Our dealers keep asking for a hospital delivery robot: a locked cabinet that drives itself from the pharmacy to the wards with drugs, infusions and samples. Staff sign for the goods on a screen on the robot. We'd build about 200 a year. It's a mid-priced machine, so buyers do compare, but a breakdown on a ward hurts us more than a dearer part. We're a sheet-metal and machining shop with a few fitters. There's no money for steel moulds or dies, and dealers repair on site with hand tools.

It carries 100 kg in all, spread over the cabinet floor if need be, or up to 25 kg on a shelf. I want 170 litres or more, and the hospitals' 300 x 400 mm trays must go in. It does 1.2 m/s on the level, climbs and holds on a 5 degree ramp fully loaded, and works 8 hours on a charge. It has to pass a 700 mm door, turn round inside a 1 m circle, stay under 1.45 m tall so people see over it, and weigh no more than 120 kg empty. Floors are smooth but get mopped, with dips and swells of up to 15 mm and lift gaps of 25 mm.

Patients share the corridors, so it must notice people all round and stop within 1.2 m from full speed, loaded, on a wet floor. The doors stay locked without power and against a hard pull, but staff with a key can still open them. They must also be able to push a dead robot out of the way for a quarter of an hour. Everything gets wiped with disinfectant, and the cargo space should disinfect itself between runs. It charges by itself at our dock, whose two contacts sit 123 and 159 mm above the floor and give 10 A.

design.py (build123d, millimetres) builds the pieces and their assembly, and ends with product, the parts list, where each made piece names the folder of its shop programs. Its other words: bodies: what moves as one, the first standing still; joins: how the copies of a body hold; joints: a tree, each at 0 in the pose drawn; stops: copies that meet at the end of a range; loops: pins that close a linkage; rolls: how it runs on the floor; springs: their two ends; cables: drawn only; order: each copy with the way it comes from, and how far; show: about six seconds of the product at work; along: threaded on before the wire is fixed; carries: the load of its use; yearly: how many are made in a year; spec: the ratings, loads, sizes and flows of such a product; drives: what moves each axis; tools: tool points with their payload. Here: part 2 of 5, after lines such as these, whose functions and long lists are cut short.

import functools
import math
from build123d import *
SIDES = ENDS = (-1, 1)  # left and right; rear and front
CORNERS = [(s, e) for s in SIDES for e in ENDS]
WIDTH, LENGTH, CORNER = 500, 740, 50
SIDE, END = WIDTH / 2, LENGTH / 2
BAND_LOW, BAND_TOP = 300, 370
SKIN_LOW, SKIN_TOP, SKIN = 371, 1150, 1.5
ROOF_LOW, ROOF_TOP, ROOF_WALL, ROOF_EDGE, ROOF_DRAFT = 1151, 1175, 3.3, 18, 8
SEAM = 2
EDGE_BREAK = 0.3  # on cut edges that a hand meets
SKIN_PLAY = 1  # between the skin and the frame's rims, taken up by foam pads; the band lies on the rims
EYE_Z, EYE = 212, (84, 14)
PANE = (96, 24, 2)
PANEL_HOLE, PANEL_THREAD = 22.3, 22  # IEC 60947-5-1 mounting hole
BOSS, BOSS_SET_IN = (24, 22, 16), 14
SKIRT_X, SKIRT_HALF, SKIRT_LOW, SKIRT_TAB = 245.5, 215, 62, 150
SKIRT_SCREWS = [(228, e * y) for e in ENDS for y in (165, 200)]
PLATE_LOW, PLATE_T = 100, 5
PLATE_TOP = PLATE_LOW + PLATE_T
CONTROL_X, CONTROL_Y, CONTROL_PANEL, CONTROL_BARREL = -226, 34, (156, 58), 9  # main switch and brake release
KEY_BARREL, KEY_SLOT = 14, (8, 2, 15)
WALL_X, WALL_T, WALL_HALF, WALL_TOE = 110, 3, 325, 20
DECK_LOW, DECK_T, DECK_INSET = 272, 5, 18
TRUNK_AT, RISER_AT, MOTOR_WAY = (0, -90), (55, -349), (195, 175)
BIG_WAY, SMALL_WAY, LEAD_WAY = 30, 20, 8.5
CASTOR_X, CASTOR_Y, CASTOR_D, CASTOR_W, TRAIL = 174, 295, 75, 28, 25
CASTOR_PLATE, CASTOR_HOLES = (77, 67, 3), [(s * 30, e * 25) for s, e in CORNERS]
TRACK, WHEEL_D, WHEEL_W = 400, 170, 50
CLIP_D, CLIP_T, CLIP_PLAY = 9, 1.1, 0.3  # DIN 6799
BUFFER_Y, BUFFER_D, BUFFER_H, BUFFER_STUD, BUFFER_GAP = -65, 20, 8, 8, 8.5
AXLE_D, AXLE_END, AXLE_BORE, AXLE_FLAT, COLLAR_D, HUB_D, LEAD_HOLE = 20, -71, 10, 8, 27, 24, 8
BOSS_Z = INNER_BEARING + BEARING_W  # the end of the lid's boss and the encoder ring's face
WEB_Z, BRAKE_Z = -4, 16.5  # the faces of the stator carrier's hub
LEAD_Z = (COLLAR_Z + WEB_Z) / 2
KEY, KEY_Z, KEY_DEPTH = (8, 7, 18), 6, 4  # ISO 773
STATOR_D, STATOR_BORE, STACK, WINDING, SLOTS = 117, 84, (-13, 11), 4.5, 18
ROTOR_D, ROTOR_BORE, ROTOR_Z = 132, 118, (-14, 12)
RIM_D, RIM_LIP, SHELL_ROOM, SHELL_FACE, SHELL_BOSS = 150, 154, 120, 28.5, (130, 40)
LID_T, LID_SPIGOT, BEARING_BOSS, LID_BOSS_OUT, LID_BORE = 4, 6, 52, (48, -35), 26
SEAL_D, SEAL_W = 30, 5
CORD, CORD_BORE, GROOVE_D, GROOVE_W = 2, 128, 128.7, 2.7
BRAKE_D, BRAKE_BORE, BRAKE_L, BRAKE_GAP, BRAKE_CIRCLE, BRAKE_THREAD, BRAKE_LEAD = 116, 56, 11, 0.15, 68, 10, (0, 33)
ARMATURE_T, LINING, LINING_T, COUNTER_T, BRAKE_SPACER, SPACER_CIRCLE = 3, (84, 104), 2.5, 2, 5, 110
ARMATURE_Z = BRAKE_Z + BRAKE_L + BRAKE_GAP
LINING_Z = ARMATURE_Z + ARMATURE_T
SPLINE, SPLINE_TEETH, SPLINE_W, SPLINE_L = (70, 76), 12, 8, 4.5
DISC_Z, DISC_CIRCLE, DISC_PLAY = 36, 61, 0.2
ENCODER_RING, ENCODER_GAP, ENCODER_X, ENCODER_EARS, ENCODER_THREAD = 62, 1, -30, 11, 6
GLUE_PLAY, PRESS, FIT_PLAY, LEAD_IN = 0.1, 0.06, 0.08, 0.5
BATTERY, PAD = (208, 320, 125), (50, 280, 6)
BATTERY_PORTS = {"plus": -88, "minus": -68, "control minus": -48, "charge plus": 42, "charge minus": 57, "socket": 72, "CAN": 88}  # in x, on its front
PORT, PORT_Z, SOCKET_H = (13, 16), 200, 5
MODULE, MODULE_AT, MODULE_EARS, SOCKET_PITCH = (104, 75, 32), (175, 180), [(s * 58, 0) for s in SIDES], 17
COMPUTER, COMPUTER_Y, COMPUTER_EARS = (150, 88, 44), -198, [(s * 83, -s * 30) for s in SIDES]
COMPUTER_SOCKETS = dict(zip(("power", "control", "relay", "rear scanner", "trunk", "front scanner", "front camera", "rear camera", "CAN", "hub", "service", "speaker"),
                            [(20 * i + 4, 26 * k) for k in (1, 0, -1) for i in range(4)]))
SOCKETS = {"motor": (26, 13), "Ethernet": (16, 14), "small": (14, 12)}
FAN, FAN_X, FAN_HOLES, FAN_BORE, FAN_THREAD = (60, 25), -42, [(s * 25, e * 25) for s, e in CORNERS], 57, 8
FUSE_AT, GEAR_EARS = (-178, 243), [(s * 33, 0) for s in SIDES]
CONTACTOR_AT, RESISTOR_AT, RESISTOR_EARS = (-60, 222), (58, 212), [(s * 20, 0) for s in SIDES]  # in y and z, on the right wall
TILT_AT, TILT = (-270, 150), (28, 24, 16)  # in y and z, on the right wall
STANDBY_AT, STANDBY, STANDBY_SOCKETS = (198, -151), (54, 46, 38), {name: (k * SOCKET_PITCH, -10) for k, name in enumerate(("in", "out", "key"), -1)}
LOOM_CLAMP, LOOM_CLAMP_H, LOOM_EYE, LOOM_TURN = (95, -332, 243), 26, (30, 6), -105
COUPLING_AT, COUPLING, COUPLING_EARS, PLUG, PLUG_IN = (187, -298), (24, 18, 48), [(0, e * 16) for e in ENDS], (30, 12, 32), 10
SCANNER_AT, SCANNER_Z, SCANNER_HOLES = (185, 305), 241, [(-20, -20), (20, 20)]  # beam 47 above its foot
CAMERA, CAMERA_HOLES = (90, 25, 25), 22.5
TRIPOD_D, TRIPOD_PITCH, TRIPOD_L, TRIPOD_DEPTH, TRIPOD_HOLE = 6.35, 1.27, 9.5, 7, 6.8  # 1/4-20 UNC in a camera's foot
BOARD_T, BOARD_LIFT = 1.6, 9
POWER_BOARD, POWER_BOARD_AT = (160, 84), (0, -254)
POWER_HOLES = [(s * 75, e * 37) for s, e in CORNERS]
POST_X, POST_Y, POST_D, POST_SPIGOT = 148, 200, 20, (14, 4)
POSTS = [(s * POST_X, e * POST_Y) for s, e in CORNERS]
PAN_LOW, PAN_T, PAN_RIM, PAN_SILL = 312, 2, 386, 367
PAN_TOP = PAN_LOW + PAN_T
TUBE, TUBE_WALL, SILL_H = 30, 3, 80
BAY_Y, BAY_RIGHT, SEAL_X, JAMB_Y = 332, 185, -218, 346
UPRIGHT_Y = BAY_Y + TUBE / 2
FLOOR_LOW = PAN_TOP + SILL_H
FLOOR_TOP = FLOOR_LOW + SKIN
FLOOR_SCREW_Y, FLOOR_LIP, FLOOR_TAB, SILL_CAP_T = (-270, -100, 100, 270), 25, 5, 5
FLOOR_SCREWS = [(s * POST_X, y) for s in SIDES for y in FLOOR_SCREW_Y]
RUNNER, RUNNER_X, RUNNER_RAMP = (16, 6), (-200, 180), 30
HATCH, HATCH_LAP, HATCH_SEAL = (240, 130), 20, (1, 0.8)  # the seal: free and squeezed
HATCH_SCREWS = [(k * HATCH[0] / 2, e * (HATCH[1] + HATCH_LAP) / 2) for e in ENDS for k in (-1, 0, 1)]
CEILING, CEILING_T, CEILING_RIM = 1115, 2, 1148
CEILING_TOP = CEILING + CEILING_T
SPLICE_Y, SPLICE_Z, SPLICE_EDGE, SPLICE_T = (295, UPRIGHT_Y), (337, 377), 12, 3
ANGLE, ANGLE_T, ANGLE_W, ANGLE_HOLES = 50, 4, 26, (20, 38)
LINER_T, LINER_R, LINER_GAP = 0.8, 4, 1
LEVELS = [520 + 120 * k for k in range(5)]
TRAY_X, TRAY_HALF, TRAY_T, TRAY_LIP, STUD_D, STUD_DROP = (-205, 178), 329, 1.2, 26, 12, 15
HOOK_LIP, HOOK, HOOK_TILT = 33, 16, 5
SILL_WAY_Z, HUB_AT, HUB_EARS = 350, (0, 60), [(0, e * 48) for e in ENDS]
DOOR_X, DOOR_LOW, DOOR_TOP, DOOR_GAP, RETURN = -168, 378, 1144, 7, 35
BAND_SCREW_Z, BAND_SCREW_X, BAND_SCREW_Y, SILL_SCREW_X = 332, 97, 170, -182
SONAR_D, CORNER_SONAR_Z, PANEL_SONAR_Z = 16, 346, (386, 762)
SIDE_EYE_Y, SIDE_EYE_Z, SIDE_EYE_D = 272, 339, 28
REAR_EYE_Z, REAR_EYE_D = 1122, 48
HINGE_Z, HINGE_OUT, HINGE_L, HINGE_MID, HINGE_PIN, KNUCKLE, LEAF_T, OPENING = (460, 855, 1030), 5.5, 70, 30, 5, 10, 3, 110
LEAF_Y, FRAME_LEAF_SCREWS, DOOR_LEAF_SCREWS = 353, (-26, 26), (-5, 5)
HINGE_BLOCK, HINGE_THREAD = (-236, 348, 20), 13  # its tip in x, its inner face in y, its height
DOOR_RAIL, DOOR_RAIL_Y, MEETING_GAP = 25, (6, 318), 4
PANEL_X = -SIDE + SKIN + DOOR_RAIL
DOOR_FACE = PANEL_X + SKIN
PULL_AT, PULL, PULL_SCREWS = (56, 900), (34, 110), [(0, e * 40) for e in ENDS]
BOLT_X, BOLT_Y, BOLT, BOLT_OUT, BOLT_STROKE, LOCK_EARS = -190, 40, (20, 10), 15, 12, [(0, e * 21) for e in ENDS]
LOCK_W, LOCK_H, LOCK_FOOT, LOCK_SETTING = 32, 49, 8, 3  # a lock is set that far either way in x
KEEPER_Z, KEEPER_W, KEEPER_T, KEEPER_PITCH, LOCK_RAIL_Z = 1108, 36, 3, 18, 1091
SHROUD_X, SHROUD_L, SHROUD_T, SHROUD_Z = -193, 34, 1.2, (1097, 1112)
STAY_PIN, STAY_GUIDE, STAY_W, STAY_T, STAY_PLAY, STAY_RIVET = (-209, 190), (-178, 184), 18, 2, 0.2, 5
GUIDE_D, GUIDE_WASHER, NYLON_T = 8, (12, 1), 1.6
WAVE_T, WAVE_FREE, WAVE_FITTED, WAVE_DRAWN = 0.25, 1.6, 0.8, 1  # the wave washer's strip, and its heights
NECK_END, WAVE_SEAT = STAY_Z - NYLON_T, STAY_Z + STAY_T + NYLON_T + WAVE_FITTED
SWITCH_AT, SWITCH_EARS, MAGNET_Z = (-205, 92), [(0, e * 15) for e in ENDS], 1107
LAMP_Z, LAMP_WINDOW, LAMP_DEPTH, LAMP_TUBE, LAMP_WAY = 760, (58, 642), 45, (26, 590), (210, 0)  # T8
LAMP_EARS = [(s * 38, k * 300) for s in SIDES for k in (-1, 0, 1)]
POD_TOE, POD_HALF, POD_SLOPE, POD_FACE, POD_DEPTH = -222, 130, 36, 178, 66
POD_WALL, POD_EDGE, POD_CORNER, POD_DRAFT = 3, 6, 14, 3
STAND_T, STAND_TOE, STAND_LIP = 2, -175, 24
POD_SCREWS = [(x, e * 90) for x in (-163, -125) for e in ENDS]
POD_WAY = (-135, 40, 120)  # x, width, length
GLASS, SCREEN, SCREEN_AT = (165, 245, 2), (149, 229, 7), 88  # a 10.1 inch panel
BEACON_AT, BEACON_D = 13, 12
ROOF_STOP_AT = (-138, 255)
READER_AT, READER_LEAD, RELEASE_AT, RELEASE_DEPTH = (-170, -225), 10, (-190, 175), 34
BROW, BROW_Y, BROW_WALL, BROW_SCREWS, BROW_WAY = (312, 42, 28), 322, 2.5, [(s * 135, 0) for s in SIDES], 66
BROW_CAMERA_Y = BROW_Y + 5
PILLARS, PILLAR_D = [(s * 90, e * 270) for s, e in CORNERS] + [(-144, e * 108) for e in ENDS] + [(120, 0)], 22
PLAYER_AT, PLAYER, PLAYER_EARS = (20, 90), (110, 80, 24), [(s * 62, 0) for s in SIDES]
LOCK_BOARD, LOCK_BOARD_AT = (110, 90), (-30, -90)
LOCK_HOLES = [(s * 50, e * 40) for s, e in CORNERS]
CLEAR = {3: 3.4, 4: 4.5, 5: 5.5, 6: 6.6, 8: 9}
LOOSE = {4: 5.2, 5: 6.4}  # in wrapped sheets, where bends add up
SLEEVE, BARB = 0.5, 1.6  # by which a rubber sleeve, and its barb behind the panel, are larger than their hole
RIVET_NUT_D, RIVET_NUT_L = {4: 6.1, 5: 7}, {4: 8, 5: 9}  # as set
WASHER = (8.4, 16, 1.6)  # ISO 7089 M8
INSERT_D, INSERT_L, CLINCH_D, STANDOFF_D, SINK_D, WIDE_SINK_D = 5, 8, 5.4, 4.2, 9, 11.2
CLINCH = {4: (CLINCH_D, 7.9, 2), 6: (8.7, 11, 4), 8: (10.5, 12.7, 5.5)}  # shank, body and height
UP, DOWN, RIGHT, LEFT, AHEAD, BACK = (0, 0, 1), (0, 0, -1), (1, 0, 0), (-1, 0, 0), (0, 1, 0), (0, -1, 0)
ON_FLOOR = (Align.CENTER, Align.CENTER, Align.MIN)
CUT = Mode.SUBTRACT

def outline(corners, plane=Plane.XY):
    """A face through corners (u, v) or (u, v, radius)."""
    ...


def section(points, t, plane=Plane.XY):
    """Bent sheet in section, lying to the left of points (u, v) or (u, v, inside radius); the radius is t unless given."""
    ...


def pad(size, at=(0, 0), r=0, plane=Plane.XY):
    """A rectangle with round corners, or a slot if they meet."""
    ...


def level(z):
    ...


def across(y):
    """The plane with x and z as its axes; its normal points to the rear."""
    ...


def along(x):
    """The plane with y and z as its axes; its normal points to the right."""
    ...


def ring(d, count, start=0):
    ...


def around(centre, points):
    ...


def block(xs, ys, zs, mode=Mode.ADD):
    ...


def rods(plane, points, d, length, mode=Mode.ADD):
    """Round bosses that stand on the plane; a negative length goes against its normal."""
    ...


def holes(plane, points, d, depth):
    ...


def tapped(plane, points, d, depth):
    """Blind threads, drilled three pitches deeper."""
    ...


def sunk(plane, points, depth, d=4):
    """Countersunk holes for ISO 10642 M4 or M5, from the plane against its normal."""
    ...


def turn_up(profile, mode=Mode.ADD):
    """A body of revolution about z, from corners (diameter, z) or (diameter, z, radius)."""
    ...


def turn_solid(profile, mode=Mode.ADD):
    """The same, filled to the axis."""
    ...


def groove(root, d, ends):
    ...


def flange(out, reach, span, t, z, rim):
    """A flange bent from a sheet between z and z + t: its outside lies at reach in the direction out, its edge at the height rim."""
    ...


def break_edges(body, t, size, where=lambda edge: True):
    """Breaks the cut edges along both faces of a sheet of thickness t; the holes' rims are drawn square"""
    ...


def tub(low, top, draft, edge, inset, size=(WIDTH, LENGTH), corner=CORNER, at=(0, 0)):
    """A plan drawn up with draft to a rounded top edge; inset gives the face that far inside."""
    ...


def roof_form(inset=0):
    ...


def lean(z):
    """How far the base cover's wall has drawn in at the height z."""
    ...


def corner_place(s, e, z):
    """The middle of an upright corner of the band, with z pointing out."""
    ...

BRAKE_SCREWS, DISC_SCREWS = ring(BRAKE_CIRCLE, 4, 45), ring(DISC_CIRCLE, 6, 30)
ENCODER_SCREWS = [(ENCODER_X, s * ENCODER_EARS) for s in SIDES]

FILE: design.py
def make_cover_boss():
    """Bonded inside a cover, on its drafted wall; screwed to the chassis from below"""
    wall = [BOSS_SET_IN - lean(PLATE_TOP + z) for z in (0, BOSS[2])]
    back = BOSS_SET_IN - BOSS[1]
    with BuildPart() as boss:
        extrude(outline([(back, 0), (wall[0], 0), (wall[1], BOSS[2]), (back + 6, BOSS[2]), (back, BOSS[2] - 6)], along(0)), BOSS[0] / 2, both=True)
        holes(Plane.XY, [(0, 0)], INSERT_D, INSERT_L + 2)
    return boss.part


def make_skirt(edge=EDGE_BREAK):
    """Covers a drive wheel below the hem."""
    z = PLATE_LOW - SKIN
    with BuildPart() as skirt:
        extrude(pad((2 * SKIRT_HALF, z - SKIN - SKIRT_LOW), (0, (z - SKIN + SKIRT_LOW) / 2), plane=along(SKIRT_X)), -SKIN)
        fillet(skirt.edges().filter_by(Axis.X).group_by(Axis.Z)[0], 10)
        for e in ENDS:
            extrude(section([(SKIRT_X, z - 2 * SKIN), (SKIRT_X, PLATE_LOW), (SKIRT_SCREWS[0][0] - 10, PLATE_LOW)], SKIN, across(e * SKIRT_HALF)), e * (SKIRT_HALF - SKIRT_TAB))
        holes(level(z), SKIRT_SCREWS, CLEAR[4], SKIN)
        break_edges(skirt, SKIN, edge, lambda e: e.center().Z < z - 2 * SKIN or abs(e.center().Y) > SKIRT_TAB + 1)
    return skirt.part


def make_camera_window():
    with BuildPart() as pane:
        extrude(pad(PANE, r=3), PANE[2])
    return pane.part


# ================================================================ Cabinet frame and cargo bay

INSIDE_X, INSIDE_Y = SIDE - SKIN, END - SKIN
RIM_X, RIM_Y, RIM_R = INSIDE_X - SKIN_PLAY, INSIDE_Y - SKIN_PLAY, CORNER - SKIN - SKIN_PLAY
BAND_X, BAND_Y = RIM_X + SKIN, RIM_Y + SKIN
FLAT_X, FLAT_Y = SIDE - CORNER - 2, END - CORNER - 2
INNER_FACE = POST_X - TUBE / 2
OUTER_FACE = POST_X + TUBE / 2
SILL_TOP_NUTS, SILL_SIDE_NUTS = [(0, y) for y in FLOOR_SCREW_Y], [(e * SPLICE_Y[0], z - PAN_TOP) for e in ENDS for z in SPLICE_Z]
LEVEL_NUTS, UPRIGHT_NUTS = [(0, z) for z in LEVELS], [(0, z) for z in (*SPLICE_Z, *(CEILING - h for h in ANGLE_HOLES))]


def make_floor_pan():
    """The cabinet's underside; its rims carry the band and guide the skin"""
    with BuildPart() as pan:
        extrude(pad((2 * (RIM_X - 2 * PAN_T), 2 * (RIM_Y - 2 * PAN_T)), r=RIM_R - 2 * PAN_T, plane=level(PAN_LOW)), PAN_T)
        for s in SIDES:
            flange((s, 0, 0), RIM_X, (-FLAT_Y, FLAT_Y), PAN_T, PAN_LOW, PAN_RIM if s > 0 else PAN_SILL)
            flange((0, s, 0), RIM_Y, (-FLAT_X, FLAT_X), PAN_T, PAN_LOW, PAN_RIM)
            holes(along(s * RIM_X), [(e * BAND_SCREW_Y, BAND_SCREW_Z) for e in ENDS], CLINCH_D, -s * PAN_T)
            holes(along(s * RIM_X), [(SIDE_EYE_Y, SIDE_EYE_Z)], SIDE_EYE_D + 2, -s * PAN_T)
            holes(across(s * RIM_Y), [(x, BAND_SCREW_Z) for x in (-BAND_SCREW_X, BAND_SCREW_X, SILL_SCREW_X)], CLINCH_D, s * PAN_T)
        block((-SIDE, -POST_X - 8), (-END, END), (PAN_SILL, PAN_RIM), CUT)
        extrude(pad((2 * SONAR_D, 2 * (PAN_RIM - PAN_SILL)), (0, PAN_RIM), 5, across(0)), END, both=True, mode=CUT)
        holes(level(PAN_LOW), POSTS, CLEAR[8], PAN_T)
        holes(level(PAN_LOW), [TRUNK_AT], BIG_WAY, PAN_T)
        holes(level(PAN_LOW), around(HUB_AT, HUB_EARS), CLINCH_D, PAN_T)
    return pan.part


def make_sill():
    """Box section under the cargo floor, bolted to two posts; z = 0 is its underside"""
    with BuildPart() as sill:
        extrude(pad((TUBE, SILL_H), (0, SILL_H / 2), plane=across(0)), BAY_Y, both=True)
        extrude(pad((TUBE - 2 * TUBE_WALL, SILL_H - 2 * TUBE_WALL), (0, SILL_H / 2), plane=across(0)), BAY_Y, both=True, mode=CUT)
        holes(Plane.XY, [(0, e * POST_Y) for e in ENDS], CLEAR[8], TUBE_WALL)
        holes(level(SILL_H), [(0, e * POST_Y) for e in ENDS], WASHER[1] + 1, -TUBE_WALL)
        holes(level(SILL_H), SILL_TOP_NUTS, RIVET_NUT_D[5], -TUBE_WALL)
        holes(along(-TUBE / 2), SILL_SIDE_NUTS, RIVET_NUT_D[5], TUBE_WALL)
        holes(along(-TUBE / 2), [(0, SILL_WAY_Z - PAN_TOP)], SMALL_WAY, TUBE)
    return sill.part


def make_upright():
    """One piece for all four corners; its -x face looks to the middle"""
    with BuildPart() as upright:
        extrude(pad((TUBE, TUBE), plane=level(PAN_TOP)), CEILING - PAN_TOP)
        extrude(pad((TUBE - 2 * TUBE_WALL,) * 2, plane=level(PAN_TOP)), CEILING - PAN_TOP, mode=CUT)
        holes(across(TUBE / 2), LEVEL_NUTS, RIVET_NUT_D[5], TUBE)
        holes(along(-TUBE / 2), UPRIGHT_NUTS, RIVET_NUT_D[5], TUBE_WALL)
        holes(along(TUBE / 2), [(e * (LEAF_Y - UPRIGHT_Y), z + k) for e in ENDS for z in HINGE_Z for k in FRAME_LEAF_SCREWS], RIVET_NUT_D[4], -TUBE_WALL)
    return upright.part


SPLICE_HOLES = [(s * (SPLICE_Y[1] - SPLICE_Y[0]) / 2, e * (SPLICE_Z[1] - SPLICE_Z[0]) / 2) for s, e in CORNERS]


def make_splice_plate():
    """Joins an upright to a sill"""
    with BuildPart() as plate:
        extrude(pad([2 * (v + SPLICE_EDGE) for v in SPLICE_HOLES[-1]], r=5), SPLICE_T)
        holes(Plane.XY, SPLICE_HOLES, CLEAR[5], SPLICE_T)
    return plate.part


def make_corner_bracket():
    """Joins an upright to the ceiling"""
    with BuildPart() as bracket:
        extrude(outline([(0, 0), (ANGLE, 0), (ANGLE, -ANGLE_T), (ANGLE_T, -ANGLE_T), (ANGLE_T, -ANGLE), (0, -ANGLE)], across(0)), ANGLE_W / 2, both=True)
        holes(Plane.XY, [(h, 0) for h in ANGLE_HOLES], RIVET_NUT_D[5], -ANGLE_T)
        holes(along(0), [(0, -h) for h in ANGLE_HOLES], CLEAR[5], ANGLE_T)
    return bracket.part


WING_X = SEAL_X + 16


def make_cargo_floor(edge=EDGE_BREAK):
    """Steps down at the doors to a sealing face and a threshold, which laps over the band and drips outside it; it runs on under the liner, to which it is sealed with silicone"""
    half = BAY_Y + LINER_GAP
    with BuildPart() as floor:
        block((WING_X, BAY_RIGHT), (-half, half), (FLOOR_LOW, FLOOR_TOP))
        extrude(pad((2 * INNER_FACE, 2 * (BAY_Y + FLOOR_TAB)), plane=level(FLOOR_LOW)), SKIN)
        for s, e in CORNERS:
            extrude(pad((TUBE + 4, TUBE + 2 * LINER_GAP), (s * POST_X, e * UPRIGHT_Y), 1, level(FLOOR_LOW)), SKIN, mode=CUT)
        flange(RIGHT, BAY_RIGHT + 3 * SKIN, (-half, half), SKIN, FLOOR_LOW, FLOOR_LOW + FLOOR_LIP)
        extrude(section([(WING_X, FLOOR_TOP), (SEAL_X, FLOOR_TOP), (SEAL_X, SKIN_LOW + SKIN), (-SIDE, SKIN_LOW + SKIN)], SKIN, across(0)), JAMB_Y, both=True)
        extrude(pad((WIDTH, LENGTH), r=CORNER, plane=level(BAND_TOP)), CEILING - BAND_TOP, mode=Mode.INTERSECT)
        extrude(pad(HATCH, r=10, plane=level(FLOOR_LOW)), SKIN, mode=CUT)
        holes(level(FLOOR_LOW), FLOOR_SCREWS, CLEAR[5], SKIN)
        holes(level(FLOOR_LOW), HATCH_SCREWS, CLINCH_D, SKIN)
        break_edges(floor, SKIN, edge)
    return floor.part


def band_plan(inset=0):
    return pad((2 * (BAND_X - inset), 2 * (BAND_Y - inset)), r=RIM_R + SKIN - inset, plane=level(BAND_TOP))


def make_threshold_seal():
    """A bead of sealant between the band's edge and the threshold"""
    bead = (band_plan() - band_plan(SKIN)) & pad((SIDE, 2 * JAMB_Y), (-SIDE, 0), plane=level(BAND_TOP))
    with BuildPart() as seal:
        extrude(bead, SKIN_LOW - BAND_TOP)
    return seal.part


def make_sill_cap():
    """Closes the band's corner under a door's hinges, from the threshold to the skin; it is bedded in sealant, and turned over for the rear"""
    step, wall = SEAL_X + SKIN, BAY_Y + LINER_GAP
    plan = outline([(-SIDE, JAMB_Y), (step, JAMB_Y), (step, wall), (SKIN_EDGE, wall), (SKIN_EDGE, END), (-SIDE, END)], level(BAND_TOP)) & band_plan()
    with BuildPart() as cap:
        extrude(plan, SILL_CAP_T)
    return cap.part


def make_floor_runner():
    """Trays slide on four of these, over the hatch and its screws; the floor's screws are sunk in them"""
    (wide, high), (near, far) = RUNNER, RUNNER_X
    with BuildPart() as runner:
        extrude(outline([(near, 0), (far, 0), (far, high), (near + high / math.tan(math.radians(RUNNER_RAMP)), high)], across(0)), wide / 2, both=True)
        sunk(level(high), [(s * POST_X, 0) for s in SIDES], high, 5)
    return runner.part


def hatch_outline():
    return pad([v + 2 * HATCH_LAP for v in HATCH], r=HATCH_LAP)


def make_floor_hatch():
    """Gives a hand the way to the sensor hub and the trunk"""
    with BuildPart() as hatch:
        extrude(hatch_outline(), SKIN)
        holes(Plane.XY, HATCH_SCREWS, CLEAR[4], SKIN)
    return hatch.part


def make_liner():
    """The three closed walls of the cargo bay, with a jamb at each end and a window for the lamp; silicone closes its seams"""
    points = [(SEAL_X, -JAMB_Y), (SEAL_X, -BAY_Y + LINER_T, 1), (BAY_RIGHT, -BAY_Y + LINER_T, LINER_R)]
    with BuildPart() as liner:
        extrude(section([(u, -v, *r) for u, v, *r in points] + points[::-1], LINER_T, level(FLOOR_TOP)), CEILING - FLOOR_TOP - LINER_GAP)
        holes(across(END), [(s * POST_X, z) for s in SIDES for z in LEVELS], LOOSE[5], LENGTH)
        extrude(pad(LAMP_WINDOW, (0, LAMP_Z), 4, along(BAY_RIGHT)), LINER_T, mode=CUT)
        holes(along(BAY_RIGHT), around((0, LAMP_Z), LAMP_EARS), RIVET_NUT_D[4], LINER_T)
    return liner.part


def make_shelf():
    """Hooks under the two back studs of any level and drops over the two front ones, so that it neither tips nor slides; z = 0 is their middle"""
    z, x, y = STUD_DROP - TRAY_T, (TRAY_X[0] + 2 * TRAY_T, TRAY_X[1] - 2 * TRAY_T), TRAY_HALF - 2 * TRAY_T
    with BuildPart() as shelf:
        block(x, (-y, y), (z, STUD_DROP))
        for s, reach in zip(SIDES, TRAY_X):
            flange((s, 0, 0), abs(reach), (-y, y), TRAY_T, z, STUD_DROP - TRAY_LIP)
            flange((0, s, 0), TRAY_HALF, x, TRAY_T, z, STUD_DROP - HOOK_LIP)
        for entry in (-POST_X, POST_X + HOOK):
            extrude(pad((STUD_D + 1, 2 * HOOK_LIP), (entry, STUD_D / 2 - HOOK_LIP), STUD_D, across(0)), END, both=True, mode=CUT)
        extrude(pad((STUD_D + 1 + HOOK, STUD_D + 1), (POST_X + HOOK / 2, -0.5), STUD_D, across(0)), END, both=True, mode=CUT)
    return shelf.part


ANGLE_SCREWS = [(s * (INNER_FACE - h), e * UPRIGHT_Y) for s, e in CORNERS for h in ANGLE_HOLES]
BOLTS = [(BOLT_X, e * BOLT_Y) for e in ENDS]
SWITCHES, STAY_PINS, STAY_GUIDES = ([(x, e * y) for e in ENDS] for x, y in (SWITCH_AT, STAY_PIN, STAY_GUIDE))
LOCK_SCREWS, SWITCH_SCREWS = [p for c in BOLTS for p in around(c, LOCK_EARS)], [p for c in SWITCHES for p in around(c, SWITCH_EARS)]


def make_ceiling():
    """Tops the frame, backs the skin, and carries the locks, the stays' guides and the roof bay's boards"""
    t, eye = CEILING_T, REAR_EYE_D / 2
    x, y, left = RIM_X - 2 * t, RIM_Y - 2 * t, -OUTER_FACE + 2
    half = [(SEAL_X + 2 * t, JAMB_Y), (WING_X, JAMB_Y), (WING_X, BAY_Y), (left, BAY_Y), (left, y), (x, y, RIM_R - 2 * t)]
    with BuildPart() as ceiling:
        extrude(outline(half + [(u, -v, *r) for u, v, *r in half[::-1]], level(CEILING)), t)
        flange(RIGHT, RIM_X, (-FLAT_Y, FLAT_Y), t, CEILING, CEILING_RIM)
        flange(LEFT, -SEAL_X, (-JAMB_Y, JAMB_Y), t, CEILING, CEILING_RIM)
        for e in ENDS:
            flange((0, e, 0), RIM_Y, (left, FLAT_X), t, CEILING, CEILING_RIM)
        extrude(pad((2 * eye, 2 * (END - BAY_Y - 4)), (0, -END), 4, level(CEILING)), CEILING_RIM - CEILING, mode=CUT)
        holes(level(CEILING), ANGLE_SCREWS, CLEAR[5], t)
        holes(level(CEILING), PILLARS, CLEAR[5], t)
        holes(level(CEILING), [RISER_AT, LAMP_WAY], SMALL_WAY, t)
        holes(level(CEILING), SWITCHES, LEAD_WAY, t)
        holes(level(CEILING), SWITCH_SCREWS + STAY_GUIDES + around(PLAYER_AT, PLAYER_EARS), CLINCH_D, t)
        holes(level(CEILING), around(LOCK_BOARD_AT, LOCK_HOLES), STANDOFF_D, t)
        for at in BOLTS:
            extrude(pad((BOLT[0] + 2 * LOCK_SETTING + 1, BOLT[1] + 2), at, 1, level(CEILING)), t, mode=CUT)
        for at in LOCK_SCREWS:
            extrude(pad((CLEAR[4] + 2 * LOCK_SETTING, CLEAR[4]), at, CLEAR[4], level(CEILING)), t, mode=CUT)
    return ceiling.part


# ================================================================ Band, skin and doors

WRAP_R = CORNER - SKIN
SKIN_EDGE, DOOR_EDGE = DOOR_X + DOOR_GAP / 2, DOOR_X - DOOR_GAP / 2


def band(s, screws, edge):
    """The band round the side s, from the line of the door hinges."""
    x = DOOR_X + s * SEAM / 2
    points = [(x, -BAND_Y), (s * BAND_X, -BAND_Y, RIM_R), (s * BAND_X, BAND_Y, RIM_R), (x, BAND_Y)]
    with BuildPart() as strip:
        extrude(section(points[::s], SKIN, level(BAND_LOW)), BAND_TOP - BAND_LOW)
        break_edges(strip, SKIN, edge)
        holes(across(END), [(u, BAND_SCREW_Z) for u in screws], LOOSE[4], LENGTH)
        holes(along(s * BAND_X), [(e * BAND_SCREW_Y, BAND_SCREW_Z) for e in ENDS], LOOSE[4], -s * SKIN)
        holes(along(s * BAND_X), [(SIDE_EYE_Y, SIDE_EYE_Z)], SIDE_EYE_D, -s * SKIN)
        for e in ENDS:
            holes(corner_place(s, e, CORNER_SONAR_Z), [(0, 0)], SONAR_D, -4 * SKIN)
    return strip.part


def make_right_band(edge=EDGE_BREAK):
    return band(1, (-BAND_SCREW_X, BAND_SCREW_X), edge)


def make_left_band(edge=EDGE_BREAK):
    return band(-1, (SILL_SCREW_X,), edge)


def make_skin(edge=EDGE_BREAK):
    """One sheet round the rear, the right side and the front, with a return at each door."""
    half = [(SKIN_EDGE, -END + RETURN), (SKIN_EDGE, -END), (SIDE, -END, WRAP_R)]
    with BuildPart() as skin:
        extrude(section(half + [(u, -v, *r) for u, v, *r in half[::-1]], SKIN, level(SKIN_LOW)), SKIN_TOP - SKIN_LOW)
        break_edges(skin, SKIN, edge)
        holes(along(SKIN_EDGE), [(e * LEAF_Y, z + k) for e in ENDS for z in HINGE_Z for k in FRAME_LEAF_SCREWS], LOOSE[4], SKIN)
        holes(across(END), [(0, z) for z in PANEL_SONAR_Z], SONAR_D, LENGTH)
        holes(across(-END), [(0, REAR_EYE_Z)], PANEL_HOLE, -SKIN)
    return skin.part


def make_front_door(edge=EDGE_BREAK):
    """The leaf wraps its corner, with a return at the hinges and at the meeting edge."""
    y = MEETING_GAP / 2
    with BuildPart() as door:
        extrude(section([(DOOR_EDGE, END - RETURN + 3), (DOOR_EDGE, END), (-SIDE, END, WRAP_R), (-SIDE, y), (PANEL_X, y)], SKIN, level(DOOR_LOW)), DOOR_TOP - DOOR_LOW)
        break_edges(door, SKIN, edge)
        holes(along(DOOR_EDGE), [(LEAF_Y, z + k) for z in HINGE_Z for k in DOOR_LEAF_SCREWS], LOOSE[4], -SKIN)
        extrude(pad(PULL, PULL_AT, 8, along(-SIDE)), SKIN, mode=CUT)
    return door.part


def make_rear_door(edge=EDGE_BREAK):
    front = make_front_door(edge)
    with BuildPart() as door:
        mirror(front, about=Plane.XZ)
    return door.part


def make_hinge_block():
    """Bonded into a leaf's corner, it takes a hinge's screws and leads their load into the sheet"""
    tip, inner, high = HINGE_BLOCK
    edge = DOOR_EDGE - SKIN
    plan = outline([(tip, inner), (edge, inner, 2), (edge, INSIDE_Y, 2), (tip, INSIDE_Y)]) & pad((2 * INSIDE_X, 2 * INSIDE_Y), r=WRAP_R)
    with BuildPart() as body:
        extrude(plan, high / 2, both=True)
        tapped(along(edge), [(LEAF_Y, k) for k in DOOR_LEAF_SCREWS], 4, -HINGE_THREAD)
    return body.part


RAIL_NUT_Y = [y + e * KEEPER_PITCH / 2 for y in (BOLT_Y, STAY_PIN[1]) for e in ENDS]
RAIL_NUTS = [(0, y - DOOR_RAIL_Y[0]) for y in RAIL_NUT_Y]


def make_door_rail():
    """Lies between a leaf's two sheets at its top, at its bottom and behind the keeper, where it has nuts"""
    with BuildPart() as rail:
        extrude(pad((DOOR_RAIL, DOOR_RAIL)), DOOR_RAIL_Y[1] - DOOR_RAIL_Y[0])
        extrude(pad((DOOR_RAIL - 2 * SKIN,) * 2), DOOR_RAIL_Y[1] - DOOR_RAIL_Y[0], mode=CUT)
        holes(along(DOOR_RAIL / 2), RAIL_NUTS, RIVET_NUT_D[5], -SKIN)
    return rail.part


STILE_Z, STILE_Y = (DOOR_LOW + DOOR_RAIL, LOCK_RAIL_Z - DOOR_RAIL / 2), (DOOR_RAIL_Y[0] + DOOR_RAIL / 2, DOOR_RAIL_Y[1] - DOOR_RAIL / 2)


def make_door_stile():
    """Two of them close a leaf's sheets to a box, which doesn't twist: 250 N at the free lower corner open it by about 2"""
    with BuildPart() as stile:
        extrude(pad((DOOR_RAIL, DOOR_RAIL)), STILE_Z[1] - STILE_Z[0])
        extrude(pad((DOOR_RAIL - 2 * SKIN,) * 2), STILE_Z[1] - STILE_Z[0], mode=CUT)
    return stile.part


def make_door_panel():
    """A leaf's inner face, on which the gasket bears; x runs from the meeting edge"""
    with BuildPart() as panel:
        extrude(pad((JAMB_Y - MEETING_GAP / 2, DOOR_TOP - DOOR_LOW), ((JAMB_Y + MEETING_GAP / 2) / 2, (DOOR_TOP + DOOR_LOW) / 2), 2), SKIN)
        holes(Plane.XY, [(y, LOCK_RAIL_Z) for y in RAIL_NUT_Y], CLEAR[5], SKIN)
        holes(Plane.XY, around(PULL_AT, PULL_SCREWS), CLEAR[4], SKIN)
    return panel.part


def door_angle(reach):
    """An angle on the lock rail, with round corners at its tip."""
    with BuildPart() as angle:
        extrude(section([(reach, KEEPER_Z), (DOOR_FACE, KEEPER_Z), (DOOR_FACE, LOCK_RAIL_Z - 12)], KEEPER_T, across(0)), KEEPER_W / 2, both=True)
        fillet(angle.edges().filter_by(Axis.Z).group_by(Axis.X)[-1], 6)
        holes(along(DOOR_FACE), [(e * KEEPER_PITCH / 2, LOCK_RAIL_Z) for e in ENDS], CLEAR[5], KEEPER_T)
    return angle.part


def make_keeper():
    """The lock's bolt drops into its eye"""
    angle = door_angle(BOLT_X + BOLT[0] / 2 + 7)
    with BuildPart() as keeper:
        add(angle)
        extrude(pad((BOLT[0] + 4, BOLT[1] + 6), (BOLT_X - 1.8, 0), 1, level(KEEPER_Z)), -KEEPER_T, mode=CUT)
    return keeper.part


def make_keeper_shroud():
    """A cup welded under the keeper's eye, with a cheek up each side of the bolt's ramp, so that no wire reaches the bolt from the doors' gap"""
    t, (low, top) = SHROUD_T, SHROUD_Z
    x, y = SHROUD_L / 2 - 2 * t, KEEPER_W / 2 - t
    with BuildPart() as shroud:
        extrude(pad((2 * x, 2 * y), plane=level(low)), t)
        for s in SIDES:
            flange((s, 0, 0), SHROUD_L / 2, (-y, y), t, low, KEEPER_Z - KEEPER_T)
            flange((0, s, 0), KEEPER_W / 2 + t, (-x, x), t, low, top)
    return shroud.part


def make_stay_bracket():
    """Takes the stay's rivet"""
    angle = door_angle(STAY_PIN[0] + STAY_W / 2)
    with BuildPart() as bracket:
        add(angle)
        holes(level(KEEPER_Z), [(STAY_PIN[0], 0)], STAY_RIVET + 0.1, -KEEPER_T)
    return bracket.part


def stay_line(angle):
    """From the front stay's rivet to its guide, with the door open that far."""
    hinge = Vector(DOOR_X, END + HINGE_OUT)
    return Vector(STAY_GUIDE) - hinge - (Vector(STAY_PIN) - hinge).rotate(Axis.Z, -angle)


def make_door_stay():
    """The end of its slot stops the door; x runs from its rivet"""
    shut, wide, slot = stay_line(0).length - 5, round(stay_line(OPENING).length, 1), GUIDE_D + 0.4
    with BuildPart() as stay:
        extrude(pad((wide + 1.5 * STAY_W, STAY_W), (wide / 2 + STAY_W / 4, 0), STAY_W), STAY_T)
        extrude(pad((wide - shut + GUIDE_D, slot), ((shut + wide) / 2, 0), slot), STAY_T, mode=CUT)
        holes(Plane.XY, [(0, 0)], STAY_RIVET + 0.2, STAY_T)
    return stay.part


def guide_profile():
    low, shoulder = NECK_END - CEILING, WAVE_SEAT - CEILING
    return [(GUIDE_D, low), (GUIDE_D, shoulder), (STAY_W, shoulder), (STAY_W, 0)]


def make_stay_guide():
    """Its neck runs in the stay's slot; a wave washer under its shoulder nips the stay between two nylon washers, which hold the door where it is left; z = 0 lies under the ceiling"""
    with BuildPart() as guide:
        turn_solid(guide_profile())
        holes(Plane.XY, [(0, 0)], CLEAR[4], NECK_END - CEILING)
    return guide.part


# ================================================================ Roof

SLOPE = Vector(math.cos(math.radians(POD_SLOPE)), 0, math.sin(math.radians(POD_SLOPE)))
POD_PLANE = Plane(origin=(POD_TOE, 0, ROOF_TOP), x_dir=SLOPE, z_dir=(-SLOPE.Z, 0, SLOPE.X))  # the screen's face, x up the slope
POD_LEAN = math.tan(math.radians(POD_DRAFT))
POD_RIM = (POD_FACE + POD_DEPTH * POD_LEAN, POD_HALF + POD_DEPTH * POD_LEAN)
POD_BACK = Plane(origin=(POD_FACE + BEACON_AT * POD_LEAN, 0, -BEACON_AT), z_dir=(1, 0, POD_LEAN))
ROOF_UNDER = ROOF_TOP - ROOF_WALL

ROOF_HOLES = {CLEAR[4]: POD_SCREWS + around((0, BROW_Y), BROW_SCREWS), TRIPOD_HOLE: [(0, BROW_CAMERA_Y)],
              READER_LEAD + 2: [READER_AT, (BROW_WAY, BROW_CAMERA_Y)], PANEL_HOLE: [ROOF_STOP_AT, RELEASE_AT]}


def pod_way():
    return pad(POD_WAY[1:], (POD_WAY[0], 0), 10, level(ROOF_TOP))


def make_roof():
    outside, inside = roof_form(), roof_form(ROOF_WALL)
    with BuildPart() as roof:
        add(outside)
        add(inside, mode=CUT)
        extrude(pod_way(), -ROOF_WALL, mode=CUT)
        for d, points in ROOF_HOLES.items():
            holes(level(ROOF_TOP), points, d, -ROOF_WALL)
    return roof.part


def make_roof_pillar():
    """Bonded under the roof; screwed from inside the locked bay"""
    with BuildPart() as pillar:
        rods(Plane.XY, [(0, 0)], PILLAR_D, ROOF_UNDER - CEILING_TOP)
        holes(Plane.XY, [(0, 0)], INSERT_D, INSERT_L + 4)
    return pillar.part


def pod_form(inset=0):
    lead = 2 * POD_CORNER  # the form runs on past the toe, and is trimmed there
    return tub(-POD_DEPTH, 0, POD_DRAFT, POD_EDGE, inset, (POD_RIM[0] + lead, 2 * POD_RIM[1]), POD_CORNER, ((POD_RIM[0] - lead) / 2, 0))


def screen_window():
    return pad((SCREEN[0] + 2, SCREEN[1] + 2), (SCREEN_AT, 0), 4)


def make_screen_pod():
    """A shallow tray that leans toward the doors; z = 0 is its face, x runs up the slope."""
    outside, inside = pod_form(), pod_form(POD_WALL)
    with BuildPart() as pod:
        add(outside)
        add(inside, mode=CUT)
        split(bisect_by=along(POD_WALL * SLOPE.X / SLOPE.Z))
        split(bisect_by=Plane(origin=(0, 0, 0), z_dir=(SLOPE.Z, 0, SLOPE.X)))
        extrude(screen_window(), -POD_WALL, mode=CUT)
        holes(POD_BACK, [(0, 0)], BEACON_D, -2 * POD_WALL)
    return pod.part


def make_pod_stand():
    """Closes the pod's back; the pod is bonded on its two lips, its foot is screwed to the roof"""
    t, heel, inner = STAND_T, POD_DEPTH * SLOPE.X / SLOPE.Z, [v - POD_WALL for v in POD_RIM]
    half, lips = inner[1] - 2.25 * t, (heel + 6, inner[0] - POD_CORNER)
    back = [POD_PLANE.from_local_coords((u, 0, -POD_DEPTH)) for u in (heel, inner[0] - 0.3)]
    lip = [(half - t, -POD_DEPTH), (inner[1], -POD_DEPTH), (inner[1] - STAND_LIP * POD_LEAN, STAND_LIP - POD_DEPTH)]
    with BuildPart() as stand:
        extrude(section([(STAND_TOE, ROOF_TOP), *[(p.X, p.Z) for p in back]], t, across(0)), half, both=True)
        chamfer([e for e in stand.edges() if abs(e.length - t) < 1e-3 and e.center().Z > back[1].Z - t], 6)
        for s in SIDES:
            start = Plane(origin=POD_PLANE.from_local_coords((lips[s < 0], 0, 0)), x_dir=(0, s, 0), z_dir=SLOPE * s)
            extrude(section(lip, t, start), lips[1] - lips[0])
        extrude(pod_way(), t, mode=CUT)
        holes(level(ROOF_TOP), POD_SCREWS, CLINCH_D, t)
    return stand.part


def make_brow():
    """The dark bar across the front of the roof; it hoods the upper depth camera."""
    with BuildPart() as brow:
        extrude(pad(BROW, r=14), BROW[2])
        fillet(brow.faces().sort_by(Axis.Z)[-1].edges(), 4)
        extrude(pad((BROW[0] - 2 * BROW_WALL, BROW[1] - 2 * BROW_WALL), r=14 - BROW_WALL), BROW[2] - BROW_WALL, mode=CUT)
        rods(Plane.XY, BROW_SCREWS, 12, BROW[2] - BROW_WALL)
        holes(Plane.XY, BROW_SCREWS, INSERT_D, INSERT_L + 2)
        extrude(pad(EYE, (0, CAMERA[2] / 2), EYE[1], across(BROW[1] / 2)), BROW_WALL, mode=CUT)
    return brow.part


# ================================================================ Boards


def make_power_board():
    """Fuses the 24 V rails, makes 12 V, and switches lights and fan"""
    with BuildPart() as board:
        extrude(pad(POWER_BOARD), BOARD_T)
        holes(Plane.XY, POWER_HOLES, 3.2, BOARD_T)
    return board.part


def make_lock_board():
    """Works the locks, the beacon and the ultraviolet lamp, and reads the door switches"""
    with BuildPart() as board:
        extrude(pad(LOCK_BOARD), BOARD_T)
        holes(Plane.XY, LOCK_HOLES, 3.2, BOARD_T)
    return board.part


# ================================================================ Bought parts

HEADS = {"ISO4762": {3: (5.5, 3), 4: (7, 4), 5: (8.5, 5), 6: (10, 6), 8: (13, 8)}, "ISO7380": {3: (5.7, 1.65), 4: (7.6, 2.2), 5: (9.5, 2.75), 6: (10.5, 3.3)}, "ISO10642": {4: (8.96, 2.48), 5: (11.2, 3.1)}}


def hexagon(flats, plane=Plane.XY):
    return outline(ring(flats / math.cos(math.radians(30)), 6), plane)


@functools.cache
def make_screw(code):
    standard, size = code.split()
    d, length = map(int, size[1:].split("x"))
    head, high = HEADS.get(standard, {}).get(d, (d, 0))
    tip = [(0, -length), (0.8 * d, -length), (d, 0.1 * d - length)]
    crown = {"ISO4762": [(d, 0), (head, 0), (head, 0.9 * high), (0.9 * head, high), (0, high)],
             "ISO7380": [(d, 0), (head, 0), (head, 0.15 * high), (0.8 * head, 0.6 * high), (0.5 * head, high), (0, high)],
             "ISO10642": [(d, -high), (head, 0), (0, 0)], "ISO4026": [(d, 0), (0, 0)]}[standard]
    with BuildPart() as screw:
        turn_up(tip + crown)
        extrude(hexagon((0.8 if standard == "ISO4762" else 0.5) * d, level(crown[-1][1])), -0.4 * d, mode=CUT)
    return screw.part


def make_nut(d, flats, high, collar=0):
    with BuildPart() as nut:
        extrude(hexagon(flats), high)
        if collar:
            turn_up([(0, high), (flats - 0.8, high), (0.8 * flats, high + collar), (0, high + collar)])
        holes(Plane.XY, [(0, 0)], d, high + collar)
    return nut.part


def make_sleeve(bore, d, low, high):
    with BuildPart() as sleeve:
        turn_up([(bore, low), (d, low), (d, high), (bore, high)])
    return sleeve.part


def make_stay_washer():
    """One wave, its crest on the nylon washer, into which it is drawn; z = 0 lies on the guide's shoulder"""
    bore, d = WASHER[:2]
    with BuildPart() as washer:
        with BuildSketch(across(0)):
            with BuildLine():
                upper, lower = (ThreePointArc((-d / 2, z), (0, z + WAVE_T - WAVE_DRAWN), (d / 2, z)) for z in (0, -WAVE_T))
                for end in (0, 1):
                    Line(upper @ end, lower @ end)
            make_face()
        extrude(amount=d, both=True)
        rods(Plane.XY, [(0, 0)], d, -WAVE_FREE, Mode.INTERSECT)
        holes(Plane.XY, [(0, 0)], bore, -WAVE_FREE)
    return washer.part


def make_rod(d, low, high):
    with BuildPart() as rod:
        rods(level(low), [(0, 0)], d, high - low)
    return rod.part


def make_clinch_nut(d):
    shank, body, high = CLINCH[d]
    with BuildPart() as nut:
        turn_up([(d, -0.9), (shank, -0.9), (shank, 0), (body, 0), (body, high), (d, high)])
    return nut.part


def make_flanged_bush(bore, d, length, lip):
    """z = 0 is the face that the flange bears on."""
    with BuildPart() as bush:
        turn_up([(bore, -length), (d, -length), (d, 0), (lip[0], 0), (lip[0], lip[1]), (bore, lip[1])])
    return bush.part


def barbed(hole, wall):
    """A rubber sleeve's outside, from its barb's nose to the panel's face."""
    return [(hole, -wall - 2), (hole + BARB, -wall), (hole + SLEEVE, -wall), (hole + SLEEVE, 0)]


def make_cable_bush(hole):
    with BuildPart() as bush:
        turn_up([(hole - 3, -PLATE_T - 2), *barbed(hole, PLATE_T), (hole + 4, 0), (hole + 4, 1.5), (hole - 3, 1.5)])
    return bush.part


def make_cable_clamp(high, eye):
    """A loop on an adhesive foot; the leads run through it along y, that high over the foot."""
    with BuildPart() as clamp:
        extrude(pad((18, 18), r=2), 1.5)
        block((-2, 2), (-4, 4), (0, high))
        extrude(pad([v + 3 for v in eye], (0, high), eye[1], across(0)), 4, both=True)
        extrude(pad(eye, (0, high), eye[1], across(0)), 4, both=True, mode=CUT)
    return clamp.part


def make_rivet():
    grip = KEEPER_T + STAY_PLAY + STAY_T
    with BuildPart() as rivet:
        turn_solid([(4, -grip - 3), (8.8, -grip - 0.5), (8.8, -grip), (STAY_RIVET, -grip), (STAY_RIVET, 0), (8.8, 0), (8.8, 0.5), (4, 3)])
    return rivet.part


def make_clip():
    with BuildPart() as clip:
        turn_up([(CLIP_D, 0), (18.5, 0), (18.5, CLIP_T), (CLIP_D, CLIP_T)])
        block((0, 10), (-3.8, 3.8), (0, CLIP_T), CUT)
    return clip.part


def make_buffer():
    with BuildPart() as buffer:
        turn_up([(0, -BUFFER_STUD), (6, -BUFFER_STUD), (6, 0), (BUFFER_D, 0), (BUFFER_D, BUFFER_H, 3), (0, BUFFER_H)])
    return buffer.part


def make_slab(size, r=0):
    with BuildPart() as slab:
        extrude(pad(size, r=r), size[2])
    return slab.part


def make_edge_trim():
    with BuildPart() as trim:
        extrude(pad((WALL_T + 3, 8), (0, -2), 1.4, along(0)), WALL_X - WALL_T - 8, both=True)
        block((-WALL_X, WALL_X), (-WALL_T / 2, WALL_T / 2), (-8, 0), CUT)
    return trim.part


# ---- Castor: z = 0 is the floor under its swivel


def make_castor_plate():
    with BuildPart() as plate:
        extrude(pad(CASTOR_PLATE, r=6, plane=level(PLATE_LOW)), -CASTOR_PLATE[2])
        turn_up([(0, 97), (50, 97), (50, 92, 2), (12, 92), (12, 82), (20, 82), (20, 80), (0, 80)])
        holes(level(PLATE_LOW), CASTOR_HOLES, CLEAR[6], -CASTOR_PLATE[2])
    return plate.part


def make_castor_fork():
    z, half = CASTOR_D / 2, CASTOR_W / 2 + 2
    with BuildPart() as fork:
        turn_up([(12.2, 82.2), (52, 82.2), (52, 91.9, 3), (12.2, 91.9)])
        for s in SIDES:
            extrude(outline([(17, 84), (-17, 84), (-TRAIL - 13, z + 14, 10), (-TRAIL - 11, z - 11, 8), (-TRAIL + 9, z - 11, 8), (17, 70, 10)], along(s * half)), s * 3)
        holes(along(-CASTOR_W), [(-TRAIL, z)], 8, 2 * CASTOR_W)
    return fork.part


def make_castor_axle():
    half = CASTOR_W / 2 + 5
    with BuildPart() as bolt:
        turn_up([(0, -half - 4), (14, -half - 4, 2), (14, -half), (8, -half), (8, half), (14, half), (14, half + 4, 2), (0, half + 4)])
    return bolt.part


def make_castor_wheel():
    half = CASTOR_W / 2
    side = [(8.1, half + 1.8), (20, half + 1.8), (20, half - 4), (52, half - 4), (56, half), (CASTOR_D, half, 6)]
    with BuildPart() as wheel:
        turn_up(side + [(d, -z, *r) for d, z, *r in side[::-1]])
    return wheel.part


# ---- Hub drive


def make_tyre():
    bore = RIM_D + GLUE_PLAY
    with BuildPart() as tyre:
        turn_up([(bore, -WHEEL_W / 2), (WHEEL_D, -WHEEL_W / 2, 6), (WHEEL_D, WHEEL_W / 2, 6), (bore, WHEEL_W / 2)])
    return tyre.part


def make_stator():
    low, high = STACK[0] - WINDING, STACK[1] + WINDING
    with BuildPart() as stator:
        turn_up([(STATOR_BORE, STACK[0]), (90, STACK[0]), (90, low, 1), (112, low, 2), (112, STACK[0]), (STATOR_D, STACK[0]), (STATOR_D, STACK[1]), (112, STACK[1]), (112, high, 2), (90, high, 1), (90, STACK[1]), (STATOR_BORE, STACK[1])])
        with Locations((0, 0, sum(STACK) / 2)), PolarLocations(STATOR_D / 2, SLOTS):
            Box(4, 2.5, STACK[1] - STACK[0], mode=CUT)
        block((33, 47), (-6, 6), (low, STACK[0] - 1))  # the phases' terminal
        block((33, 37), (-6, 6), (low, LEAD_Z + 3))
    return stator.part


def make_rotor():
    with BuildPart() as rotor:
        turn_up([(ROTOR_BORE, ROTOR_Z[0]), (ROTOR_D - GLUE_PLAY, ROTOR_Z[0]), (ROTOR_D - GLUE_PLAY, ROTOR_Z[1]), (ROTOR_BORE, ROTOR_Z[1])])
        with Locations((0, 0, sum(ROTOR_Z) / 2)), PolarLocations(ROTOR_BORE / 2, SLOTS + 2):
            Box(6, 2, ROTOR_Z[1] - ROTOR_Z[0], mode=CUT)
    return rotor.part


def make_key():
    with BuildPart() as key:
        extrude(pad((KEY[0], KEY[2]), (0, KEY_Z), KEY[0], along(HUB_D / 2 - KEY_DEPTH)), KEY[1])
    return key.part


def make_brake_magnet():
    face, counter = BRAKE_Z + BRAKE_L, LINING_Z + LINING_T
    with BuildPart() as magnet:
        turn_up([(BRAKE_BORE, BRAKE_Z), (BRAKE_D, BRAKE_Z), (BRAKE_D, face), (BRAKE_BORE, face)])
        rods(level(face), ring(SPACER_CIRCLE, 3), BRAKE_SPACER, counter - face)
        turn_up([(LINING[0], counter), (BRAKE_D, counter), (BRAKE_D, counter + COUNTER_T), (LINING[0], counter + COUNTER_T)])
        holes(level(BRAKE_Z), BRAKE_SCREWS, 4, BRAKE_THREAD)
        rods(level(BRAKE_Z), [BRAKE_LEAD], 6, LEAD_Z - 2 - BRAKE_Z)
    return magnet.part


def make_brake_armature():
    """Slides on the spacers, which take its torque; it stands with the brake set."""
    d = SPACER_CIRCLE + 2
    with BuildPart() as armature:
        turn_up([(BRAKE_BORE, ARMATURE_Z), (d, ARMATURE_Z), (d, LINING_Z), (BRAKE_BORE, LINING_Z)])
        holes(level(ARMATURE_Z), ring(SPACER_CIRCLE, 3), BRAKE_SPACER + DISC_PLAY, ARMATURE_T)
    return armature.part


def spline(z, play=0):
    with BuildSketch(level(z)) as face:
        Circle((SPLINE[0] + play) / 2)
        with PolarLocations(SPLINE[0] / 2, SPLINE_TEETH):
            Rectangle(SPLINE[1] - SPLINE[0] + play, SPLINE_W + play)
    return face.sketch


def make_brake_disc():
    """Lined on both faces; its collar slides on the hub's teeth."""
    collar, end = LINING[0] - 2, DISC_Z - 1
    with BuildPart() as disc:
        turn_solid([(LINING[1], LINING_Z), (LINING[1], LINING_Z + LINING_T), (collar, LINING_Z + LINING_T), (collar, end)])
        extrude(spline(LINING_Z, DISC_PLAY), end - LINING_Z, mode=CUT)
    return disc.part


def make_brake_hub():
    """Centred on the shell's bearing boss."""
    bore = BEARING_BOSS + DISC_PLAY
    with BuildPart() as hub:
        extrude(spline(DISC_Z), -SPLINE_L)
        turn_solid([(bore, DISC_Z - SPLINE_L), (bore, DISC_Z - LEAD_IN), (bore + 2 * LEAD_IN, DISC_Z)], CUT)
        holes(level(DISC_Z), DISC_SCREWS, 4, -SPLINE_L)
    return hub.part


def make_encoder_head():
    with BuildPart() as head:
        extrude(pad((8, 2 * ENCODER_EARS + 7), (ENCODER_X, 0), 2, level(WEB_Z)), -2)
        extrude(pad((12, 13), (ENCODER_X, 0), 1, level(WEB_Z)), BOSS_Z + ENCODER_GAP - WEB_Z)
        holes(level(WEB_Z), ENCODER_SCREWS, CLEAR[3], -2)
    return head.part


MOTOR_LEADS = {4.5: (2.2, 0), 2: (-2.4, 1.6), 2.4: (-2.4, -1.6)}  # phases, brake and encoder: where they leave the axle's bore


def make_axle_potting():
    with BuildPart() as potting:
        rods(level(AXLE_END), [(0, 0)], AXLE_BORE - GLUE_PLAY, 12)
        for d, at in MOTOR_LEADS.items():
            holes(level(AXLE_END), [at], d, 12)
    return potting.part


def make_shaft_seal():
    low = LID_BOSS_OUT[1]
    with BuildPart() as seal:
        turn_up([(AXLE_D + 2, low), (SEAL_D, low), (SEAL_D, low + SEAL_W), (SEAL_D - 3, low + SEAL_W), (SEAL_D - 3, low + 1.5), (AXLE_D + 4, low + 1.5), (AXLE_D + 2, low + 4), (AXLE_D, low + 3)])
    return seal.part


def make_o_ring():
    with BuildPart() as o_ring:
        Torus((GROOVE_D + CORD) / 2, CORD / 2)
    return o_ring.part


# ---- Electrics: z = 0 is the face that each is screwed to


def case(size, ears, r=3, screw=4):
    """A closed case on a foot plate with screw holes."""
    reach = [max(size[k], *(2 * abs(p[k]) + 12 for p in ears)) for k in (0, 1)]
    extrude(pad(reach, r=r), 3)
    extrude(pad(size, r=r), size[2])
    holes(Plane.XY, ears, CLEAR[screw], 3)


def sockets(table, face, size):
    """Keyed sockets on a case's outer face."""
    for name, spot in table.items():
        extrude(pad(SOCKETS.get(name, SOCKETS[size]), spot, 1, level(face)), SOCKET_H)


def make_battery():
    """All its sockets are on its front, where a hand reaches them with the front cover off."""
    with BuildPart() as battery:
        extrude(pad(BATTERY, r=8), BATTERY[2])
        for x in BATTERY_PORTS.values():
            extrude(pad(PORT, (x, PORT_Z - PLATE_TOP), 2, across(BATTERY[1] / 2)), -SOCKET_H)
    return battery.part


def make_module(table, fins=0):
    """A wall-mounted case whose sockets look out of the robot's side: servo driver or safety relay."""
    with BuildPart() as module:
        case(MODULE, MODULE_EARS, screw=3)
        sockets(table, MODULE[2], "small")
        if fins:
            with Locations((0, 0, MODULE[2])), GridLocations(8, 1, fins, 1):
                Box(4, 28, 10, mode=CUT)
    return module.part


def make_computer():
    """The fan sits on its fins, beside the sockets."""
    with BuildPart() as computer:
        case(COMPUTER, COMPUTER_EARS)
        with Locations((FAN_X, 0, COMPUTER[2])), GridLocations(9, 1, 5, 1):
            Box(5, COMPUTER[1], 24, mode=CUT)
        holes(level(COMPUTER[2]), around((FAN_X, 0), FAN_HOLES), 4, -FAN_THREAD)
        sockets(COMPUTER_SOCKETS, COMPUTER[2], "Ethernet")
    return computer.part


def make_fan():
    with BuildPart() as fan:
        extrude(pad((FAN[0], FAN[0]), r=4), FAN[1])
        groove(26, FAN_BORE, (0, FAN[1]))
        holes(Plane.XY, FAN_HOLES, CLEAR[4], FAN[1])
        for z in (0, FAN[1] - 2):  # finger guards
            with Locations((0, 0, z)), GridLocations(6, 1, 9, 1):
                Box(1.5, FAN[0] - 1, 2, align=ON_FLOOR)
            holes(level(z), FAN_HOLES, CLEAR[4], 2)
        with Locations((0, 0, FAN[1] / 2)), PolarLocations(19, 7):
            Box(15, 16, 1.2, rotation=(40, 0, 0))
    return fan.part


def make_fuse():
    with BuildPart() as fuse:
        case((54, 24, 20), GEAR_EARS)
        rods(level(20), [(s * 15, 0) for s in SIDES], 10, 8)
    return fuse.part


def make_isolator():
    """z = 0 lies behind the panel."""
    with BuildPart() as isolator:
        turn_up([(0, 36), (48, 36, 3), (48, 0), (PANEL_THREAD, 0), (PANEL_THREAD, -CONTROL_BARREL), (0, -CONTROL_BARREL)])
        extrude(pad(KEY_SLOT, plane=level(-CONTROL_BARREL)), KEY_SLOT[2], mode=CUT)
        rods(level(36), [(s * 12, 0) for s in SIDES], 14, 8)
    return isolator.part


def make_brake_release():
    """A key switch; z = 0 lies behind the panel."""
    with BuildPart() as release:
        turn_up([(0, 40), (36, 40, 3), (36, 0), (PANEL_THREAD, 0), (PANEL_THREAD, -CONTROL_BARREL), (0, -CONTROL_BARREL)])
        holes(level(-CONTROL_BARREL), [(0, 0)], KEY_BARREL + 0.1, 20)
    return release.part


def make_release_barrel():
    """Flush with the switch. The staff carry its key, which comes out only with the brakes set."""
    face = level(-CONTROL_BARREL)
    with BuildPart() as barrel:
        rods(face, [(0, 0)], KEY_BARREL, 19.7)
        extrude(pad(KEY_SLOT, plane=face), KEY_SLOT[2], mode=CUT)
    return barrel.part


def make_standby():
    with BuildPart() as standby:
        case(STANDBY, GEAR_EARS)
        sockets(STANDBY_SOCKETS, STANDBY[2], "small")
    return standby.part


def make_tilt_sensor():
    with BuildPart() as sensor:
        case(TILT, RESISTOR_EARS, 2, 3)
        rods(level(TILT[2]), [(0, 0)], 8, SOCKET_H)
    return sensor.part


def make_cover_socket():
    """Hangs under the deck; the plug goes in along x."""
    with BuildPart() as socket:
        case(COUPLING, COUPLING_EARS, 2)
        extrude(pad([v + 0.1 for v in PLUG[1:]], (0, DECK_LOW - LOOM_CLAMP[2]), 2, along(-COUPLING[0] / 2)), PLUG_IN, mode=CUT)
    return socket.part


def make_cover_plug():
    with BuildPart() as plug:
        extrude(pad(PLUG[1:], (0, DECK_LOW - LOOM_CLAMP[2]), 2, along(PLUG_IN - COUPLING[0] / 2)), -PLUG[0])
    return plug.part


def make_resistor():
    with BuildPart() as resistor:
        case((28, 16, 14), RESISTOR_EARS, 2, 3)
        rods(level(14), [(s * 8, 0) for s in SIDES], 6, SOCKET_H)
    return resistor.part


def make_contactor():
    with BuildPart() as contactor:
        case((46, 40, 52), GEAR_EARS, 8)
        rods(level(52), [(s * 12, 0) for s in SIDES], 14, 8)
        block((-29, -23), (-6, 6), (30, 40))
    return contactor.part


def make_scanner():
    with BuildPart() as scanner:
        extrude(pad((50, 50), r=4), 35)
        holes(Plane.XY, SCANNER_HOLES, 3, 6)
        rods(Plane.XY, [(0, 0)], 12, -8)
    return scanner.part


def make_scanner_window():
    with BuildPart() as head:
        turn_up([(0, 35), (48, 35), (42, 62), (42, 68, 2), (0, 68)])
    return head.part


def make_depth_camera():
    """It looks along +z; its foot is at -y."""
    with BuildPart() as camera:
        extrude(pad(CAMERA, r=9), CAMERA[2])
        holes(level(CAMERA[2]), [(x, 0) for x in (-30, -10, 20, 33)], 8, -0.6)
        holes(Plane.XY, [(s * CAMERA_HOLES, 0) for s in SIDES], 3, 5)
        holes(across(-CAMERA[1] / 2), [(0, CAMERA[2] / 2)], TRIPOD_D, -TRIPOD_DEPTH)
    return camera.part


def make_tripod_screw():
    with BuildPart() as screw:
        turn_solid([(TRIPOD_D, -TRIPOD_L), (TRIPOD_D, 0), (11.1, 0), (11.1, 0.8), (6, 3.4)])
        extrude(hexagon(4, level(3.4)), -2.2, mode=CUT)
    return screw.part


def make_speaker():
    with BuildPart() as speaker:
        extrude(pad((92, 50), r=6), -18)
        extrude(pad((84, 42), r=8), -3, mode=CUT)
    return speaker.part
